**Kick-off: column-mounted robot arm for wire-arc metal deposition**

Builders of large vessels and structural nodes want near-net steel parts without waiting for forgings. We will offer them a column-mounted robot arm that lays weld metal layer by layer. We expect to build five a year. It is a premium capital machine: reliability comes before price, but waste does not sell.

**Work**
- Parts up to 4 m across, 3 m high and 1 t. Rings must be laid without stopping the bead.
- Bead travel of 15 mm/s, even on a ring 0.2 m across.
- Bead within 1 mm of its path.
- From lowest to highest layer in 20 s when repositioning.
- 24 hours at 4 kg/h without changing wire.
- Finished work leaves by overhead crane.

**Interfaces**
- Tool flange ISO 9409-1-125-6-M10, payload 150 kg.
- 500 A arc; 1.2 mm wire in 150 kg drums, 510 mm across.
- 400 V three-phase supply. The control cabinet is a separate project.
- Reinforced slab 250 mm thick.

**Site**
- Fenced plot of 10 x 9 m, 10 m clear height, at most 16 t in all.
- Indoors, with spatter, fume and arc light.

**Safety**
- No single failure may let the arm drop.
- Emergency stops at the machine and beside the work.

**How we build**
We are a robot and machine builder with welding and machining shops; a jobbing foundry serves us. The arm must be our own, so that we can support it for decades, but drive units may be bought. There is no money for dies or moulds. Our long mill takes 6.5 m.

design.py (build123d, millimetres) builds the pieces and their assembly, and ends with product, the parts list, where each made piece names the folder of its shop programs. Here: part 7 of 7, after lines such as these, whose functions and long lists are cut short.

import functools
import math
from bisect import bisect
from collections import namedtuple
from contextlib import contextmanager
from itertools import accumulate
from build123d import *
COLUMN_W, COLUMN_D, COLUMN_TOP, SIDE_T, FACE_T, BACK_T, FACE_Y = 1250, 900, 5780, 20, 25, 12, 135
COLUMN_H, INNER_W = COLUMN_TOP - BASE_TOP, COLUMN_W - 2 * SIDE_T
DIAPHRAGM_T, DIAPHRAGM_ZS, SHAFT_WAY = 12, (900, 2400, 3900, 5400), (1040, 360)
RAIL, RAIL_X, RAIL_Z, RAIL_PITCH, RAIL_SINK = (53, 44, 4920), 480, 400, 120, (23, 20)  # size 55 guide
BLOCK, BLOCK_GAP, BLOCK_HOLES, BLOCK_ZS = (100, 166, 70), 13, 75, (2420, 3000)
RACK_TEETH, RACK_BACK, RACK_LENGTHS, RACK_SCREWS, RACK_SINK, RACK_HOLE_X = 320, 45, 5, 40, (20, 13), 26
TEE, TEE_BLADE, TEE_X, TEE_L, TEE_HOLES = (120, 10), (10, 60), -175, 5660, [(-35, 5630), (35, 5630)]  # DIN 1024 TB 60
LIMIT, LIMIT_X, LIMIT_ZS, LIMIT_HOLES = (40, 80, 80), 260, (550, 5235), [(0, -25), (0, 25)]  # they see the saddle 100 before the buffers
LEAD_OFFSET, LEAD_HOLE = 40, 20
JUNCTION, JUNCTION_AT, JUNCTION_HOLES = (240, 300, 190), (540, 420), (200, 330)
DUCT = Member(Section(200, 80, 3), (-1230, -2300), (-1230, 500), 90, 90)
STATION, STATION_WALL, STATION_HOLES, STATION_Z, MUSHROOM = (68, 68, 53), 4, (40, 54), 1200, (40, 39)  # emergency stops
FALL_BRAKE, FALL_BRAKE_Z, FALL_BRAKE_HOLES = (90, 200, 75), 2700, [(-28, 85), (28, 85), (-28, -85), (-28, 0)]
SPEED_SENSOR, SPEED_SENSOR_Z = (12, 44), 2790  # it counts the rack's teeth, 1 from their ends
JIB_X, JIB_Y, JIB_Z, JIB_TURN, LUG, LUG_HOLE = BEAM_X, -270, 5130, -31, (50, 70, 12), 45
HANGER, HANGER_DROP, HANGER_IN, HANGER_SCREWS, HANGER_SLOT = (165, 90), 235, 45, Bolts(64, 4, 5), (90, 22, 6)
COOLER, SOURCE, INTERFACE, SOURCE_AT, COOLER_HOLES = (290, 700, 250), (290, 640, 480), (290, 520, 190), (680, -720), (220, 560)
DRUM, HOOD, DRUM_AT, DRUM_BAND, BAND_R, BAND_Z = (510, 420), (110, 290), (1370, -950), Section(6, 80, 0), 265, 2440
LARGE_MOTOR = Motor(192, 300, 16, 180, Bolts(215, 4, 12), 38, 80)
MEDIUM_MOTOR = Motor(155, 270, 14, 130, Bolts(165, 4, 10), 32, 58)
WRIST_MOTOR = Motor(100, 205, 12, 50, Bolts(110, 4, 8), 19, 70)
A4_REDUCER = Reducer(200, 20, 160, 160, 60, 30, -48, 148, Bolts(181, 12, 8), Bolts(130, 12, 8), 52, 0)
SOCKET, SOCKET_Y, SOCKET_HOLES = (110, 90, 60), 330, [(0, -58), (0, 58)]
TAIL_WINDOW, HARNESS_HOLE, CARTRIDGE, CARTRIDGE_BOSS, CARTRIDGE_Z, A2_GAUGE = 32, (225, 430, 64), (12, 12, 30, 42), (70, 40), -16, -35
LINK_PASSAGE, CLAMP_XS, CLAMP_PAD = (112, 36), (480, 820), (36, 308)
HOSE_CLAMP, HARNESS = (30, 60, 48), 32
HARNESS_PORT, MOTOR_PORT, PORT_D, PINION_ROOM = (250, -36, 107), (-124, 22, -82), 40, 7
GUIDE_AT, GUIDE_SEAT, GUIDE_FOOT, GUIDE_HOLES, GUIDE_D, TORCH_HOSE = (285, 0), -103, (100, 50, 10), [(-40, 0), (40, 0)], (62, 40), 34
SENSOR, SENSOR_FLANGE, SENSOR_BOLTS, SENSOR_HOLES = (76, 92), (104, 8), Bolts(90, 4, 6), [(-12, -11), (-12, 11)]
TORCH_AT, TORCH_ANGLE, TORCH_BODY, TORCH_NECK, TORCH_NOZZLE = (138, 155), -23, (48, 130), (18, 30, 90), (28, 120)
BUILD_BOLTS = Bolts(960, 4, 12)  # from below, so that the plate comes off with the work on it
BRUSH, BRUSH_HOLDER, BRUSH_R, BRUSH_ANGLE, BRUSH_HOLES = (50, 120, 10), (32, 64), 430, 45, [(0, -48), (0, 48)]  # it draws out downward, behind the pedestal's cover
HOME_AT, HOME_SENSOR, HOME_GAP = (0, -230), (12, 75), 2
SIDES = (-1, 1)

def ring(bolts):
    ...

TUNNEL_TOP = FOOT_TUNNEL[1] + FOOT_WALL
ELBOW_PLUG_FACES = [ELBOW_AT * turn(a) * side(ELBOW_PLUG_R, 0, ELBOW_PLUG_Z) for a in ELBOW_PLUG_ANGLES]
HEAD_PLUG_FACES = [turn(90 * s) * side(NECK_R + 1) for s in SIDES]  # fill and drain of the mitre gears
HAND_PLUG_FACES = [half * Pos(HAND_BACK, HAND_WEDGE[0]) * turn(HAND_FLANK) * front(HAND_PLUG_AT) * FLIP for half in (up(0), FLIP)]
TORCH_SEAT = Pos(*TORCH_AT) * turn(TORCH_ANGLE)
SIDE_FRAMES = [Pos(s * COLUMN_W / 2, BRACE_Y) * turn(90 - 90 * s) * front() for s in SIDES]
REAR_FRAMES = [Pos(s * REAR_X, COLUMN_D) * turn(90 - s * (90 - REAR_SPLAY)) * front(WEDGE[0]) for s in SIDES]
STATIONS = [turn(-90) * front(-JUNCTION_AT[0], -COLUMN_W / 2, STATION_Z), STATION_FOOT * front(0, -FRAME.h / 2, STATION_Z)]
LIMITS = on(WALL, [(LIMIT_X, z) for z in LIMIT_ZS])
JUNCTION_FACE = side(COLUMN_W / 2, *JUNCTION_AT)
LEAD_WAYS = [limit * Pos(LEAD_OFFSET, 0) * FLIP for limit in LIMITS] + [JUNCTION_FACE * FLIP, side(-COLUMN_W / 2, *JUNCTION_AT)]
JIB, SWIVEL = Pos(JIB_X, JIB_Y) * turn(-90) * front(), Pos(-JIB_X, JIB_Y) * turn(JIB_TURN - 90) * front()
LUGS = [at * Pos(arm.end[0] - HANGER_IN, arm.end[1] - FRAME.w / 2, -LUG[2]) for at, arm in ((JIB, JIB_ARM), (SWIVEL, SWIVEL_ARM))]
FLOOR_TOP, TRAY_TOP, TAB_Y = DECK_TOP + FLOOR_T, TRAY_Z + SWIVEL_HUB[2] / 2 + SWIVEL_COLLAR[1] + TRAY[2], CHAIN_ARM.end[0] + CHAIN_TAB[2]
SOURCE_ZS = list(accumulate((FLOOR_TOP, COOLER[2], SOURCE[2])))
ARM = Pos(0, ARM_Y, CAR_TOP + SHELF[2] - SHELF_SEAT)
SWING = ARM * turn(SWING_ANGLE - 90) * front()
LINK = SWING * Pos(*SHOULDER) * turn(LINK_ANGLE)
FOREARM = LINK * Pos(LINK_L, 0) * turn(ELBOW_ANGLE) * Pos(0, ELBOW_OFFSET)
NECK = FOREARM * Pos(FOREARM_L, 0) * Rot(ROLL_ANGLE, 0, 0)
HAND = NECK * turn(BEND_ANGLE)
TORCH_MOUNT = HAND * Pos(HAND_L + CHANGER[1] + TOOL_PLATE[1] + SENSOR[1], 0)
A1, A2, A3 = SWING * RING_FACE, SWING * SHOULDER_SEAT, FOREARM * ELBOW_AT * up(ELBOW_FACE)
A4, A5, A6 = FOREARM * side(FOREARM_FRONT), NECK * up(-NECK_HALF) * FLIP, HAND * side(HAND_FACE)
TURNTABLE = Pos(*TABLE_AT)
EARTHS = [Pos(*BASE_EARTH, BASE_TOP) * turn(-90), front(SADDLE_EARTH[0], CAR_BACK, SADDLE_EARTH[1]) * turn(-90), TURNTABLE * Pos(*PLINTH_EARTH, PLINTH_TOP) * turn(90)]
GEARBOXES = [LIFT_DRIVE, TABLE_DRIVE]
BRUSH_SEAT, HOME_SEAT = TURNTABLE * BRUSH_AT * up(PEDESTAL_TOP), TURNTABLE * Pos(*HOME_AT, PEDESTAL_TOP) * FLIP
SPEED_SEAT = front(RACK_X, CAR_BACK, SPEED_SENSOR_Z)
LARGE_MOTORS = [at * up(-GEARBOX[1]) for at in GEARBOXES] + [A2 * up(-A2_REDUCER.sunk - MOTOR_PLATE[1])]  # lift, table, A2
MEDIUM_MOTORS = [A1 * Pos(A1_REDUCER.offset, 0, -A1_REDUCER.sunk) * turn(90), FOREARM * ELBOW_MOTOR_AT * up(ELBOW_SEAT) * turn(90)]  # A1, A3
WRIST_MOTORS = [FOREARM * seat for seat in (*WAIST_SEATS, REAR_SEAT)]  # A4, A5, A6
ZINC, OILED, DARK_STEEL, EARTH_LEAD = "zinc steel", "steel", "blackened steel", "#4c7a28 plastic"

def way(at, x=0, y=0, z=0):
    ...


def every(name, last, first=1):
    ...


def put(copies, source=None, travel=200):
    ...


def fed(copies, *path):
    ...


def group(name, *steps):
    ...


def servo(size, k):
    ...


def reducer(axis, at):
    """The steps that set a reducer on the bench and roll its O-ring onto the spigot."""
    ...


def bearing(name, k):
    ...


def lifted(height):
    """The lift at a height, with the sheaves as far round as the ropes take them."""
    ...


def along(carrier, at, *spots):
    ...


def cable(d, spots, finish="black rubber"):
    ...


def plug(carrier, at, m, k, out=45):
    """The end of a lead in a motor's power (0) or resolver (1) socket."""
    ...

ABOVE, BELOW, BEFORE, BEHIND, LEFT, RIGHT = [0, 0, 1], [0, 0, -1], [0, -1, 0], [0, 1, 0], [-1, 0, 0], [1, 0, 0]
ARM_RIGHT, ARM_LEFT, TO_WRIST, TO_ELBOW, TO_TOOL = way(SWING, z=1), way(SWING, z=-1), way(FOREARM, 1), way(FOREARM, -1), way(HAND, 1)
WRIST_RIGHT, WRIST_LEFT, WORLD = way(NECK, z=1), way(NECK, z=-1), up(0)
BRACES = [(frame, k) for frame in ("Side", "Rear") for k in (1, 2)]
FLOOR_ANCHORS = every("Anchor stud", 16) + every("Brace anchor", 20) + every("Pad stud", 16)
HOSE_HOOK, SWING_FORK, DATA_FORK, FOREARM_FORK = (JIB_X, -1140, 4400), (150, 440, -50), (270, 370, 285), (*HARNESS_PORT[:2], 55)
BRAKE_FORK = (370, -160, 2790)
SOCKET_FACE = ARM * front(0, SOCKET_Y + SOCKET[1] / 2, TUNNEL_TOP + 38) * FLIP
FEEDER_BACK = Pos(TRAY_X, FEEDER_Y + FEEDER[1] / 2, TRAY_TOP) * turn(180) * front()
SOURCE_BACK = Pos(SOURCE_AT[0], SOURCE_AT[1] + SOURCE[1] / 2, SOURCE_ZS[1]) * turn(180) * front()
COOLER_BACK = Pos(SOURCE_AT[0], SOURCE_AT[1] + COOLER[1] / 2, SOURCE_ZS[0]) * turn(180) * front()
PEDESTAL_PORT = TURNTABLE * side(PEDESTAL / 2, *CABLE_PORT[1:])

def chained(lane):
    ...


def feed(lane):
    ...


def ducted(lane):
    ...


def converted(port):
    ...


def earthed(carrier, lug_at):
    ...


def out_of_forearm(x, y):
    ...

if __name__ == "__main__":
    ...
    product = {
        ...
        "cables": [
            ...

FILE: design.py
            cable(3, along("carriage", LUGS[0], (0, -LUG_HOLE - HANGER_DROP - 114, LUG[2])) + along("carriage", Pos(*HOSE_HOOK), (0, 0, TORCH_HOSE / 2)), "steel"),
            cable(5, along("flange", TORCH_MOUNT, (-50, SENSOR[0] / 2, 0), (-48, 90, 10), (0, 135, 25)) + along("flange", TORCH_MOUNT * TORCH_SEAT, (-62, -50, 10), (-50, -TORCH_BODY[0] / 2, 0))),
            # Wire conduit, and the source's lead to the feeder
            cable(12, along("carriage", Pos(*DRUM_AT, FLOOR_TOP + DRUM[1] + HOOD[1]), (0, 0, 40), (0, 30, 420), (-120, 420, 760), (-500, 760, 660)) + along("feeder", FEEDER_BACK, (-60, 250, 110), (-60, 250, 0)), "grey plastic"),
            cable(24, along("carriage", SOURCE_BACK, (-90, 400, 0), (-100, 405, 30), (-190, 520, 30), (-190, 780, 90)) + along("feeder", FEEDER_BACK, (-60, 110, 120), (0, 120, 0))),
            # Cooling water to the feeder and back
            *[cable(12, along("carriage", COOLER_BACK * Pos(-30 * k, 0), (-60, 80, 0), (-60, 85, 70), (-170, 160, 145), (-200, 440, 155), (-200, 950, 155))
                    + along("feeder", FEEDER_BACK * Pos(0, 30 * k), (-170 - 30 * k, 120, 140), (-95, 170, 50), (-95, 170, 0)), finish) for k, finish in enumerate(("blue rubber", "red rubber"))],
            # Through the energy chain: the arm's motors and data, the lift's motor and resolver, the fall brake with the speed sensor, mains, the work lead
            cable(26, feed(-68) + along("carriage", WORLD, (560, -170, 2640), (370, -190, 2880), (100, -200, 3130)) + along("carriage", SOCKET_FACE, (32, 0, 130), (32, 0, 25))),
            cable(10, feed(-44) + along("carriage", WORLD, (570, -205, 2640), (370, -225, 2880), (20, -250, 3100)) + along("carriage", SOCKET_FACE, (-32, 0, 110), (-32, 0, 25))),
            cable(16, feed(-26) + along("carriage", WORLD, (570, -200, 2570), (370, -230, 2720), (120, -560, 2740)) + plug("carriage", LARGE_MOTORS[0], LARGE_MOTOR, 0, 70)),
            cable(8, feed(-10) + along("carriage", WORLD, (570, -225, 2550), (370, -250, 2680), (200, -540, 2690)) + plug("carriage", LARGE_MOTORS[0], LARGE_MOTOR, 1, 70)),
            cable(7, feed(2) + along("carriage", WORLD, (600, -240, 2600), BRAKE_FORK, (0, -60, 2920), (TEE_X + 30, 55, 2890), (TEE_X + 30, 62, FALL_BRAKE_Z + FALL_BRAKE[1] / 2))),
            cable(5, along("carriage", SPEED_SEAT, (0, 0, SPEED_SENSOR[0]), (0, 0, 70)) + along("carriage", WORLD, BRAKE_FORK)),
            cable(24, along("column", JUNCTION_FACE, (-70, -70, JUNCTION[2] + 35), (-70, -100, 330)) + along("column", WORLD, (1150, 480, 30), (1480, 600, 20), (1330, 700, 400), (1180, 740, 1030), (800, 680, 1600))
                  + chained(28) + along("carriage", WORLD, (700, -180, 2540)) + along("carriage", SOURCE_BACK, (20, 60, 60), (20, 60, 0))),
            cable(20, feed(64) + along("carriage", WORLD, (700, -160, 2470)) + along("carriage", SOURCE_BACK, (90, 40, 70), (90, 40, 0))),
            # Also through the chain: shielding gas to the feeder's valve, the fieldbus to the robot interface, the carriage's earth, the crash sensor's two channels
            cable(10, feed(47) + along("carriage", WORLD, (850, -170, 2700), (850, -190, 3250)) + along("feeder", FEEDER_BACK, (-110, 30, 110), (-90, 60, 0))),

            cable(8, feed(80) + along("carriage", WORLD, (830, -210, 2700), (815, -230, 2950), (770, -330, 3000)) + along("carriage", Pos(*SOURCE_AT, SOURCE_ZS[2]), (70, INTERFACE[1] / 2, 50))),
            cable(7, feed(11) + along("carriage", WORLD, (600, -150, 2560)) + earthed("carriage", EARTHS[1]), EARTH_LEAD),
            cable(6, feed(-86) + along("carriage", WORLD, (610, -150, 2700), (610, -170, 3250)) + along("feeder", FEEDER_BACK, (80, 30, 130), (60, 60, 0)), "yellow rubber"),
            # The earths of column and turntable
            cable(7, along("column", JUNCTION_FACE, (60, -JUNCTION[1] / 2, 110), (65, -JUNCTION[1] / 2 - 90, 110)) + earthed("column", EARTHS[0]), EARTH_LEAD),
            cable(7, ducted(2)[:-3] + earthed("column", EARTHS[2]), EARTH_LEAD),
            # Limit switches: through the face plate, down a corner of the column and into the back of the connector box
            *[cable(6, along("column", limit, (LIMIT[0] / 2, 0, 25), (LEAD_OFFSET, 0, 2), (LEAD_OFFSET, 0, -FACE_T), (LEAD_OFFSET + 30, -20, -80)) + along("column", WORLD, *corner)
                    + along("column", JUNCTION_FACE, (-60, 6 * s, -80), (-2, 3.2 * s, -SIDE_T - 10), (-2, 3.2 * s, 0)))
              for limit, s, corner in zip(LIMITS, SIDES, ([], [(INNER_W / 2 - 9, FACE_Y + FACE_T + 9, z + rise) for z in DIAPHRAGM_ZS[2::-1] for rise in (40, -30)]))],
            # Through the floor duct: the table's motor and resolver, the work lead, the home sensor
            cable(16, ducted(-1) + along("column", TURNTABLE, (250, 400, 140), (60, 370, 60)) + plug("column", LARGE_MOTORS[1], LARGE_MOTOR, 0, 80)),
            cable(8, ducted(0) + along("column", TURNTABLE, (200, 490, 90)) + plug("column", LARGE_MOTORS[1], LARGE_MOTOR, 1, 70), "yellow rubber"),
            cable(20, ducted(1) + along("column", TURNTABLE, (300, 450, 330), (230, 250, 450)) + along("column", BRUSH_SEAT, (0, 0, -100), (0, 0, -BRUSH[2]))),
            cable(5, ducted(-2)[:-2] + along("column", PEDESTAL_PORT, (-10, 0, 80), (0, 18, -40)) + along("column", TURNTABLE, (250, 100, 400)) + along("column", HOME_SEAT, (0, 0, 80), (0, 0, HOME_SENSOR[0]))),
            # Emergency stops: from the column's wall through its foot, and from the post by the floor duct
            cable(6, along("column", STATIONS[0], (0, -STATION[1] / 2, 14), (0, -200, 8)) + along("column", LEAD_WAYS[3], (0, 60, -25), (0, 0, -2), (0, 0, SIDE_T + 10), (150, -15, 110), (190, -20, 220), (190, -20, 260))
                  + along("column", JUNCTION_FACE, (190, -20, -260), (190, -20, -220), (150, -15, -110), (4, 0, -SIDE_T - 10), (4, 0, 0))),
            cable(6, ducted(3)[:-3] + along("column", WORLD, (DUCT.start[0] - 200, DUCT.start[1] - 60, 5)) + along("column", STATIONS[1], (260, 5 - STATION_Z, -200), (260, 10 - STATION_Z, -60), (190, 50 - STATION_Z, 15), (40, 60 - STATION_Z, 20), (0, 100 - STATION_Z, 12), (0, 130 - STATION_Z, 10), (0, 160 - STATION_Z, 10), (0, -200, 8), (0, -STATION[1] / 2, 14))),
            # The arm's harness: up the first axis, out of the swing casting, under the balancer's sweep, along the link arm and into the forearm
            cable(HARNESS, along("carriage", ARM, (0, SOCKET_Y, TUNNEL_TOP), (0, SOCKET_Y - 25, 45), (0, 220, 24), (0, 90, 30), (0, 5, 105), (0, 0, 170))
                  + along("swing", SWING, (0, 290, 0), (40, 400, -50), SWING_FORK, (*HARNESS_HOLE[:2], 50), (*HARNESS_HOLE[:2], 130), DATA_FORK, (330, 345, 385), (450, 350, 455), (660, 410, 460))
                  + along("link arm", LINK, (0, 20, 445), (250, 0, 425), *[(x + s * 30, 0, CLAMP_PAD[1] + HOSE_CLAMP[2] / 2) for x in CLAMP_XS for s in SIDES], (990, 0, 350), (1130, -20, 385))
                  + along("forearm", FOREARM, (150, -70, 385), (245, -38, 280), *[(*HARNESS_PORT[:2], z) for z in (150, 100)], FOREARM_FORK)),
            cable(14, along("swing", SWING, SWING_FORK, (90, 590, 20), (70, 640, 80)) + plug("swing", MEDIUM_MOTORS[0], MEDIUM_MOTOR, 0, 70)),
            cable(14, along("swing", SWING, SWING_FORK, (600, 450, -90), (770, 470, -160), (830, 420, -270)) + plug("swing", LARGE_MOTORS[2], LARGE_MOTOR, 0, 60)),
            cable(10, converted(0) + along("swing", SWING, SWING_FORK)),
            cable(10, converted(3)[:4] + along("swing", SWING, (485, 405, 200), DATA_FORK)),
            cable(7, converted(1) + along("swing", SWING, (170, 520, 10), (70, 620, 40)) + plug("swing", MEDIUM_MOTORS[0], MEDIUM_MOTOR, 1, 110)),
            cable(7, converted(2) + along("swing", SWING, (600, 420, -70), (775, 440, -165), (850, 380, -300)) + plug("swing", LARGE_MOTORS[2], LARGE_MOTOR, 1, 70)),
            *[lead for k, d in enumerate((11, 7)) for lead in (
                cable(d, out_of_forearm(-8, 14 * k - 7) + along("forearm", FOREARM, (-50, -60, -250 - 20 * k)) + plug("forearm", MEDIUM_MOTORS[1], MEDIUM_MOTOR, k)),
                cable(d, out_of_forearm(8, 14 * k - 7) + along("forearm", FOREARM, (-200, -40 - 15 * k, -85), (-370, -50 - 15 * k, -60)) + plug("forearm", WRIST_MOTORS[2], WRIST_MOTOR, k, 35)),
                *[cable(d, along("forearm", FOREARM, FOREARM_FORK, (236 - 10 * k, 35 * s - 25, 40), (232 - 10 * k, 84 * s, 24)) + plug("forearm", motor, WRIST_MOTOR, k, 30)) for motor, s in zip(WRIST_MOTORS, (1, -1))])],
        ],
        "order": [
            put(every("Sole pad", 16) + every("Pedestal pad", 8) + ["Floor duct-1"]),
            group("box", put("Face plate-1"), put(every("Diaphragm", 4), BEHIND, 900), put(every("Weight guide", 2), ABOVE, 5800), put("Side wall-1", LEFT), put("Side wall-2", RIGHT), put("Back wall-1", BEHIND),
                  put(every("Rail bed", 6) + every("Rack bed", 5), BEFORE)),
            put("Column base-1", ABOVE), put(every("Weight buffer", 2), ABOVE), put("@box", ABOVE), put(every("Column gusset", 6), ABOVE),
            put(every("Anchor stud", 16) + every("Levelling bolt", 16), ABOVE, 300), put(every("Anchor nut", 16), ABOVE), put("Chain plate-1", RIGHT), put(every("Brace wedge", 8), BEHIND),
            put([*every("Chain guide", 2), "Chain trough-1"], RIGHT, 300),
            *[step for n, ((frame, k), at) in enumerate(zip(BRACES, SIDE_FRAMES + REAR_FRAMES), 1) for step in (
                group(f"brace {n}", put(f"Brace foot-{n}"), put(f"{frame} post-{k}", ABOVE), put(every("Brace rib", 3 * n, 3 * n - 2), ABOVE), put(f"{frame} raker-{k}", ABOVE),
                      put([f"{frame} tie-{k}", f"{frame} upper tie-{k}", f"{frame} diagonal-{k}", f"Brace stub-{n}"], way(at, z=1))),
                put(f"@brace {n}", way(at, 1), 500))],
            put("Brace foot-5", ABOVE), put("Station post-1", ABOVE), put("Frame cap-3", ABOVE), put(every("Brace anchor", 20), ABOVE, 250), put(every("Brace nut", 20), ABOVE),
            *[step for k, at in enumerate(STATIONS, 1) for step in (put([f"Stop station-{k}", f"Stop button-{k}"], way(at, z=1)), put(every("Station screw", 4 * k, 4 * k - 3), way(at, z=1)))],
            group("counterweight", put("Counterweight-1"), put(every("Guide shoe", 2) + every("Eye bolt", 2), ABOVE), put(every("Shoe washer", 4), ABOVE), put(every("Shoe screw", 4), ABOVE),
                  put(every("Guide shoe", 4, 3), BELOW), put(every("Shoe washer", 8, 5), BELOW), put(every("Shoe screw", 8, 5), BELOW)),
            put("@counterweight", ABOVE, 3800), group("head", put("Column top-1"), put(every("Head cheek", 2), ABOVE), put("Head plate-1", ABOVE)), put("@head", ABOVE), put(every("Top screw", 6), ABOVE),
            *[step for k in (1, 2) for step in (
                group(f"axle {k}", put(f"Sheave axle-{k}"), put(f"Sheave-{k}", LEFT), put(f"Sheave-{k + 2}", RIGHT),
                      put([f"Pillow block-{k}", f"Pillow ring-{k}"], LEFT), put([f"Pillow block-{k + 2}", f"Pillow ring-{k + 2}"], RIGHT)),
                put(f"@axle {k}", ABOVE, 300))],
            put(every("Pillow screw", 8), ABOVE), put(every("Rope keeper", 2), ABOVE, 250), put(every("Keeper screw", 4), ABOVE),
            put(every("Guide rail", 2) + ["Rack-1"], BEFORE, 500), fed("Brake rail-1", [0, -200, 0], [0, 0, 120], [0, -400, 0]), put(every("Rail clip", 20) + every("Limit switch", 2), BEFORE),
            put(every("Rail screw", 82) + every("Rack screw", RACK_SCREWS) + every("Rack pin", 10) + every("Clip screw", 20) + every("Brake rail screw", 2) + every("Switch screw", 4), BEFORE),
            *[fed([f"Guide block-{k}", f"Guide block-{k + 2}"], [0, 0, RAIL_Z + RAIL[2] + BLOCK[1] - z], [0, -300, 0]) for k, z in enumerate(BLOCK_ZS, 1)],
            put(every("Buffer block", 4), BEFORE), put(every("Buffer screw", 16), BEFORE), put(every("Buffer", 2), ABOVE, 60), put(every("Buffer", 4, 3), BELOW, 60),
            group("carriage", put("Saddle-1"), put(every("Striker", 4), BEHIND), put(["Sill-1", *every("Setting block", 2)], BEFORE), put(every("Setting screw", 2), LEFT), put(every("Back post", 2), BEFORE), put("Cross beam-1", BEFORE), put(every("Side beam", 3), BEFORE),
                  put(every("Joist", 2), ABOVE), put("Shelf strut-1", LEFT), put("Shelf strut-2", RIGHT), put("Cross beam-2", BEFORE), put("Front post-1", BEFORE), put("Front strut-1", BEFORE),
                  put(every("Beam cap", 6)[::2], RIGHT), put(every("Beam cap", 6)[1::2], LEFT),
                  put(["Shelf plate-1", *every("Rope block", 2)], ABOVE), put(every("Inner post", 2), RIGHT), put("Cross rail-1", RIGHT), put(every("Long rail", 2) + every("Slat", 3), RIGHT),
                  put("Cross rail-2", ABOVE), put(every("Slat", 6, 4), ABOVE), put(every("Middle post", 2) + every("Lace", 4), ABOVE), put(every("Long rail", 4, 3), ABOVE, 400),
                  put(every("Outer post", 2), RIGHT), put("Cross rail-3", RIGHT), put("Platform floor-1", ABOVE, 1100), put(every("Pale", 6) + every("Band leg", 3), ABOVE), put(["Cross rail-4", "Drum band-1"], ABOVE, 600),
                  put(every("Ridge wedge", 2), ABOVE), put(every("Ridge", 2), ABOVE), put("Chain arm-1", BEHIND), put("Chain tab-1", BEHIND),
                  put(["Jib post-1", "Swivel post-1"], ABOVE), put(["Jib arm-1", "Swivel pin-1"], ABOVE), put("Hanger lug-1", BELOW), put("Frame cap-1", BEFORE), put(every("Frame cap", 7, 4), ABOVE),
                  put("Tray arm-1", RIGHT), put("Tray beam-1", ABOVE), put("Swivel hub-2", ABOVE),
                  put("Fall brake-1", BEHIND), put(every("Fall brake screw", 4) + ["Speed sensor-1"], BEFORE), put(every("Turnbuckle", 2) + every("Foot pin", 2), ABOVE)),
            put("@carriage", BEFORE, 600), put(every("Block screw", 16), BEFORE, 60), put(every("Edge strip", 2), BEFORE, 60), put(every("Strip screw", 16), BEFORE, 60),
            put("Drive plate-1", BEFORE), put(every("Drive plate screw", 4), BEFORE),
            *[group(f"gearbox {k}", put([f"Gearbox {part}-{k}" for part in ("case", "output", "input")]), put(f"Drive pinion-{k}", way(at, z=1))) for k, at in enumerate(GEARBOXES, 1)],
            fed(["@gearbox 1"], [0, -300, 0], [0, 0, -700]), put(every("Gearbox screw", 4) + every("Drive plate pin", 2), BEFORE, 300),
            fed(servo("Large", 1), [0, -120, 0], [0, 0, -700]), put(every("Large motor screw", 4), BEFORE, 350),
            put(["Lead grommet-1", "Lead grommet-2", "Earth lug-2"], BEFORE), put("Earth screw-2", BEFORE), put("Lead grommet-3", RIGHT), put("Lead grommet-4", LEFT), put("Junction box-1", RIGHT, 300), put(every("Junction screw", 4), RIGHT, 250),
            put(["Energy chain-1", "Chain end-1"], ABOVE, 3600), put(every("Chain screw", 2), BEFORE, 100), put(every("Chain screw", 4, 3), BEFORE, 100),
            group("swing drive", *reducer("A1", A1)), group("shoulder drive", *reducer("A2", A2)),
            group("base", put("Swing casting-1"), put(["Eye bolt-3", "Swing cartridge-1"], ABOVE), put("Mastering cartridge-1", ARM_LEFT), put("@swing drive", BELOW), put(every("A1 case screw", 18), BELOW),
                  group("foot", put("Foot-1"), put(every("Fork pocket", 2) + every("Stop post", 2) + ["Foot socket-1", "Gauge post-1"], ABOVE),
                        put(every("Fork screw", 4) + every("Socket screw", 2) + every("Stop post screw", 4) + every("Axis buffer", 2), ABOVE), put(every("Axis buffer screw", 2), ABOVE)),
                  put("@foot", BELOW), put(every("A1 hub screw", 12), BELOW)),
            put("@base", ABOVE, 100), *[fed(every("Foot screw", k + 3, k), [0, 0, 70], [250 * s, 0, 0]) for k, s in ((1, -1), (5, 1))],
            put(servo("Medium", 1), ABOVE, 550), put(every("Medium motor screw", 4), ABOVE, 500),
            put(["Converter box-1", "Harness grommet-1"], ARM_RIGHT), put(every("Box grommet", 4), BELOW, 60), put(every("Converter screw", 4) + every("Board spacer", 4), ARM_RIGHT), put("Resolver board-1", ARM_RIGHT),
            put(every("Board screw", 4), ARM_RIGHT), put("Converter lid-1", ARM_RIGHT), put(every("Lid screw", 4), ARM_RIGHT),
            put("@shoulder drive", ARM_RIGHT), put(every("A2 case screw", 18) + every("Axis buffer", 4, 3), ARM_RIGHT), put(every("Axis buffer screw", 4, 3), ARM_RIGHT),
            put("Motor plate-1", ARM_LEFT, 350), put(every("Motor plate screw", 16) + ["Shaft seal-1"], ARM_LEFT, 350),
            put(servo("Large", 3), ARM_LEFT, 400), put(every("Large motor screw", 12, 9), ARM_LEFT, 350),
            put("Link arm-1", ARM_RIGHT), put(every("A2 hub screw", 12), ARM_RIGHT), put(every("Balancer pin", 2), ARM_RIGHT), put(every("Pin screw", 12), ARM_RIGHT),
            group("balancer", put(["Balancer barrel-1", "Balancer rod-1"]), put(every("Eye bush", 2), ARM_RIGHT)),  # it is charged once it is on its pins
            put("@balancer", ARM_RIGHT), put(every("End washer", 2), ARM_RIGHT), put(every("End screw", 2), ARM_RIGHT),
            put(every("Harness clamp", 2) + every("Oil plug", 10, 7), ARM_RIGHT), put(every("Clamp screw", 4), ARM_RIGHT),
            group("roll wheel", put("Roll wheel-1"), put(bearing("Roll bearing", 1), TO_WRIST), put("Tube seal-1", TO_ELBOW)),
            group("roll drive", *reducer("A4", A4), put("Roll tube-1", TO_ELBOW), put("@roll wheel", TO_ELBOW)),
            group("cap", put("Neck cap-1"), put(bearing("Small bearing", 1), WRIST_LEFT), put("Cross seal-1", WRIST_RIGHT), put(bearing("Small bearing", 2), WRIST_RIGHT), put("Cross shaft-1", WRIST_RIGHT),
                  put("Short spacer-1", WRIST_LEFT), put("Small mitre gear-2", WRIST_LEFT)),
            group("bend drive", *reducer("A5", A5), put("Large mitre gear-2", WRIST_RIGHT)),
            group("neck", put("Wrist neck-1"), put(["Neck O-ring-1", "Locating pin-1"], TO_ELBOW), put("Cap O-ring-1", WRIST_RIGHT),
                  *[put(copy, way(NECK * face, z=1)) for copy, face in zip(every("Oil plug", 6, 5), HEAD_PLUG_FACES)]),
            group("bend tube", put("Bend tube-1"), put("Needle bearing-1", TO_ELBOW), put("Needle bearing-2", TO_WRIST), put("Bend wheel-1", TO_ELBOW), put(bearing("Tube bearing", 1), TO_ELBOW)),
            group("guard", put("Guard bell-1"), put("Guard tube-1", TO_WRIST)),
            group("tool flange", put("Tool flange-1"), put("Locating pin-2", way(HAND, -1))),
            group("flange drive", *reducer("A6", A6), put("Small mitre gear-4", way(HAND, -1))),
            group("hand", put("Hand housing-1"), put(bearing("Small bearing", 3), WRIST_RIGHT), put("Long spacer-1", WRIST_RIGHT), put(bearing("Small bearing", 4), WRIST_RIGHT), put("Cross shaft-2", WRIST_RIGHT),
                  fed(["Small mitre gear-3"], way(HAND, z=-18), way(HAND, 100)), put("@flange drive", TO_TOOL), put(every("Wrist case screw", 36, 25), TO_TOOL),
                  *[put(copy, way(HAND * face, z=1)) for copy, face in zip(every("Oil plug", 14, 13), HAND_PLUG_FACES)]),
            group("gear cheek", put("Gear cheek-1"), put(bearing("Cheek bearing", 1), WRIST_LEFT)),
            group("belt drive", put("Hand belt-1"), put("Hand pulley-1", WRIST_LEFT), put("Hand pulley-2", WRIST_RIGHT)),
            group("elbow drive", *reducer("A3", A3), put("Elbow wheel-1", ARM_LEFT)),
            group("elbow motor", put(servo("Medium", 2)), put("Elbow pinion-1", ARM_RIGHT)),
            *[group(f"waist motor {k}", put(servo("Wrist", k)), put(f"Wrist pinion-{k}", TO_WRIST)) for k in (1, 2)],
            group("rear motor", put(servo("Wrist", 3)), put("Coupling-1", TO_WRIST), put("Flange shaft-1", TO_WRIST)),
            group("forearm", put("Forearm-1"), put("@elbow drive", ARM_RIGHT), put(every("A3 case screw", 16), ARM_RIGHT), put("@elbow motor", ARM_LEFT), put(every("Medium motor screw", 8, 5), ARM_LEFT, 320),
                  put("@bend tube", TO_WRIST, 400), put("@roll drive", TO_WRIST, 700), put(every("A4 case screw", 12), TO_WRIST), put("@neck", TO_WRIST, 400),
                  *[fed(screw, way(NECK, 30), way(NECK, 0, 2 * y, 2 * z)) for screw, (y, z) in zip(every("A4 hub screw", 12), ring(A4_REDUCER.hub_bolts))],
                  fed(bearing("Tube bearing", 2), way(NECK, 50), way(NECK, z=150)), *[fed(copy, way(NECK, 30), way(NECK, z=150)) for copy in ("Tube spacer-1", "Large mitre gear-1")],
                  fed("Bulkhead seal-1", way(FOREARM, -40), way(FOREARM, y=200)), put("@guard", TO_ELBOW, 700),
                  put("Axis buffer-5", ARM_RIGHT), put("Axis buffer screw-5", ARM_RIGHT), put("Mastering cartridge-2", ARM_LEFT),
                  *[fed([f"@waist motor {k}"], way(FOREARM, -76), way(FOREARM, y=250 * s)) for k, s in ((1, 1), (2, -1))],
                  *[fed(every("Wrist motor screw", k + 3, k), way(FOREARM, -230), way(FOREARM, y=250 * s)) for k, s in ((1, 1), (5, -1))],
                  put("@rear motor", TO_ELBOW, 1400), put(every("Wrist motor screw", 12, 9), TO_ELBOW, 250),
                  fed(["Small mitre gear-1"], way(NECK, 20), way(NECK, z=150)), put("End cap-1", TO_WRIST),
                  put("@bend drive", WRIST_LEFT), put(every("Wrist case screw", 12), WRIST_LEFT), put("@cap", WRIST_RIGHT), put(every("Wrist case screw", 24, 13), WRIST_RIGHT),
                  put("@gear cheek", WRIST_RIGHT), put("@hand", WRIST_LEFT, 300), put(every("Cheek washer", 4) + every("Cheek pin", 2) + ["Short spacer-2"], WRIST_RIGHT), put(every("Gear cheek screw", 4), WRIST_RIGHT),
                  put("Drive cheek-1", WRIST_LEFT), put(every("Cheek washer", 8, 5) + every("Cheek pin", 4, 3), WRIST_LEFT), put(every("A5 hub screw", 12) + every("Drive cheek screw", 4), WRIST_LEFT),
                  put("Cross seal-2", WRIST_RIGHT), put("@belt drive", WRIST_RIGHT), put(["Idler axle-1", "Idler roller-1"], WRIST_RIGHT), put("Idler screw-1", WRIST_RIGHT),
                  put("Cheek cover-1", WRIST_RIGHT), put("Cheek cover-2", WRIST_LEFT),
                  put(every("Cover screw", 4) + every("Oil plug", 4)[::2], WRIST_RIGHT), put(every("Cover screw", 8, 5) + every("Oil plug", 4)[1::2], WRIST_LEFT),
                  *[put(copy, way(FOREARM * face, z=1)) for copy, face in zip(every("Oil plug", 12, 11), ELBOW_PLUG_FACES)],
                  put("@tool flange", TO_TOOL), put(every("A6 hub screw", 12) + ["Flange pin-1"], TO_TOOL), put("Hose guide-1", ARM_LEFT), put("Port grommet-1", ARM_RIGHT),
                  put(every("Guide washer", 2) + ["Port grommet-2"], ARM_LEFT), put(every("Guide screw", 2), ARM_LEFT)),
            put("@forearm", ARM_LEFT), put(every("A3 hub screw", 16), ARM_RIGHT),
            put("Tool changer-1", TO_TOOL), put(every("Changer screw", 6), TO_TOOL), put("Tool plate-1", TO_TOOL), put(every("Tool plate screw", 6) + ["Crash sensor-1"], TO_TOOL), put(every("Sensor screw", 4), TO_TOOL),
            group("bracket", put("Torch bracket-1"), put(every("Locating pin", 4, 3), way(HAND, -1)), put(every("Locating pin", 6, 5), WRIST_LEFT)),
            put("@bracket", TO_TOOL), put(every("Torch screw", 2), TO_TOOL), put("Torch-1", WRIST_LEFT), put(every("Torch screw", 4, 3), WRIST_LEFT), put(every("Hose tie", 4), ARM_LEFT, 60),
            group("jib", put("Swivel hub-1"), put("Swivel arm-1", way(SWIVEL, 1)), put("Frame cap-2", way(SWIVEL, 1)), put("Hanger lug-2", BELOW)), put("@jib", ABOVE), put("Stop pin-1", ABOVE), put("Swivel washer-1", ABOVE), put(every("Swivel screw", 2), ABOVE),
            group("feeder", put("Feeder tray-1"), put("Swivel pin-2", BELOW), put(["Wire feeder-1", "Feeder panel-1", "Feeder socket-1"], ABOVE), put(every("Feeder screw", 4), BELOW)),
            fed(["Torch cooler-1", "Cooler panel-1", "Cooler filter-1", "Welding source-1", "Source panel-1", "Robot interface-1", "Interface panel-1"], [0, 0, 10], [230, 0, 0], [0, 0, 1200]), put(every("Cooler screw", 4), BELOW),
            put("@feeder", ABOVE), *[fed(copy, [0, 0, -34], [200, 0, 0]) for copy in ("Stop pin-2", "Swivel washer-2", "Swivel screw-3", "Swivel screw-4")],
            put("Wire drum-1", ABOVE, 900), put("Drum hood-1", ABOVE, 500),
            *[step for k, at in enumerate(LUGS, 1) for step in (put(f"Hanger-{k}", way(at, z=1)), put(f"Hanger screw-{k}", way(at, z=1)))],
            group("pedestal", put("Plinth-1"), put(every("Corner post", 4), ABOVE), put(["Pedestal end-1", "Pedestal back-1", *every("Pedestal side", 2)], ABOVE, 700), put(every("Pedestal rib", 6), ABOVE, 700),
                  put("Pedestal deck-1", ABOVE), put("Ring guard-1", ABOVE), put("Pinion guard-1", ABOVE),
                  put("@gearbox 2", BELOW, 850), put(every("Gearbox screw", 8, 5), BELOW, 750), put(servo("Large", 2), BELOW, 600), put(every("Large motor screw", 8, 5), BELOW, 500),
                  *[fed(copy, [0, 0, -350], [-100, 0, 0], [0, 1000, 0]) for copy in ("Earth brush-1", every("Brush screw", 2))], put("Home sensor-1", BELOW, 800)),
            put(every("Pad stud", 16) + every("Plinth stud", 16), ABOVE, 250), put(every("Anchor nut", 32, 17), ABOVE), put("@pedestal", ABOVE), *[put(copy, ABOVE) for copy in every("Plinth jack", 8) + every("Plinth nut", 16)],
            put("Pedestal grommet-1", RIGHT), put(["Earth lug-1", "Earth lug-3"], ABOVE), put(["Earth screw-1", "Earth screw-3"], ABOVE),
            put(every("Column cover", 2), BEHIND), fed("Pedestal cover-1", [0, 40, 0], [0, 0, 120], [0, 500, 0]), put(every("Service screw", 18), BEHIND),
            put(["Slewing inner-1", "Slewing gear-1"], ABOVE), put(every("Slewing screw", 12) + every("Lid standoff", 2), ABOVE), put("Pinion lid-1", ABOVE), put(every("Pinion lid screw", 2), ABOVE),
            group("table", put("Table plate-1"), put("Table hoop-1", BELOW), put("Table hoop-2", BELOW), put(every("Spoke", 12) + ["Zero flag-1"], BELOW), put(every("Chord", 12), BELOW), put("Table hub-1", BELOW), put("Home pin-1", BELOW)),
            put("@table", ABOVE), put(every("Table screw", 12), ABOVE), put("Build plate-1", ABOVE), put("Printed shell-1", ABOVE),
            *[fed(screw, [0, 0, -47], [0.55 * x, -0.55 * y, 0], [0, 0, -45], [3 * x, 0, 0]) for screw, (x, y) in zip(every("Build plate screw", 4), ring(BUILD_BOLTS))],
        ],
        "show": [
            {"move": {**lifted(-724), "A1": -2.2}, "seconds": 1.2},
            {"move": {"table": 360, **lifted(-721)}, "seconds": 2.4, "steady": True},
            {"move": {**lifted(1250), "A1": -30, "A2": 25, "A3": 25, "A4": 60, "A5": -40, "A6": 90}, "seconds": 1.5},
            {"move": {**lifted(0), "A1": 0, "A2": 0, "A3": 0, "A4": 0, "A5": 0, "A6": 0}, "seconds": 1.3},
        ],
        "spec": {"grams": 14000000},
        "stands": False,
        "mounted": every("Sole pad", 16) + every("Pedestal pad", 8) + every("Brace foot", 5) + ["Floor duct-1"] + FLOOR_ANCHORS,
    }
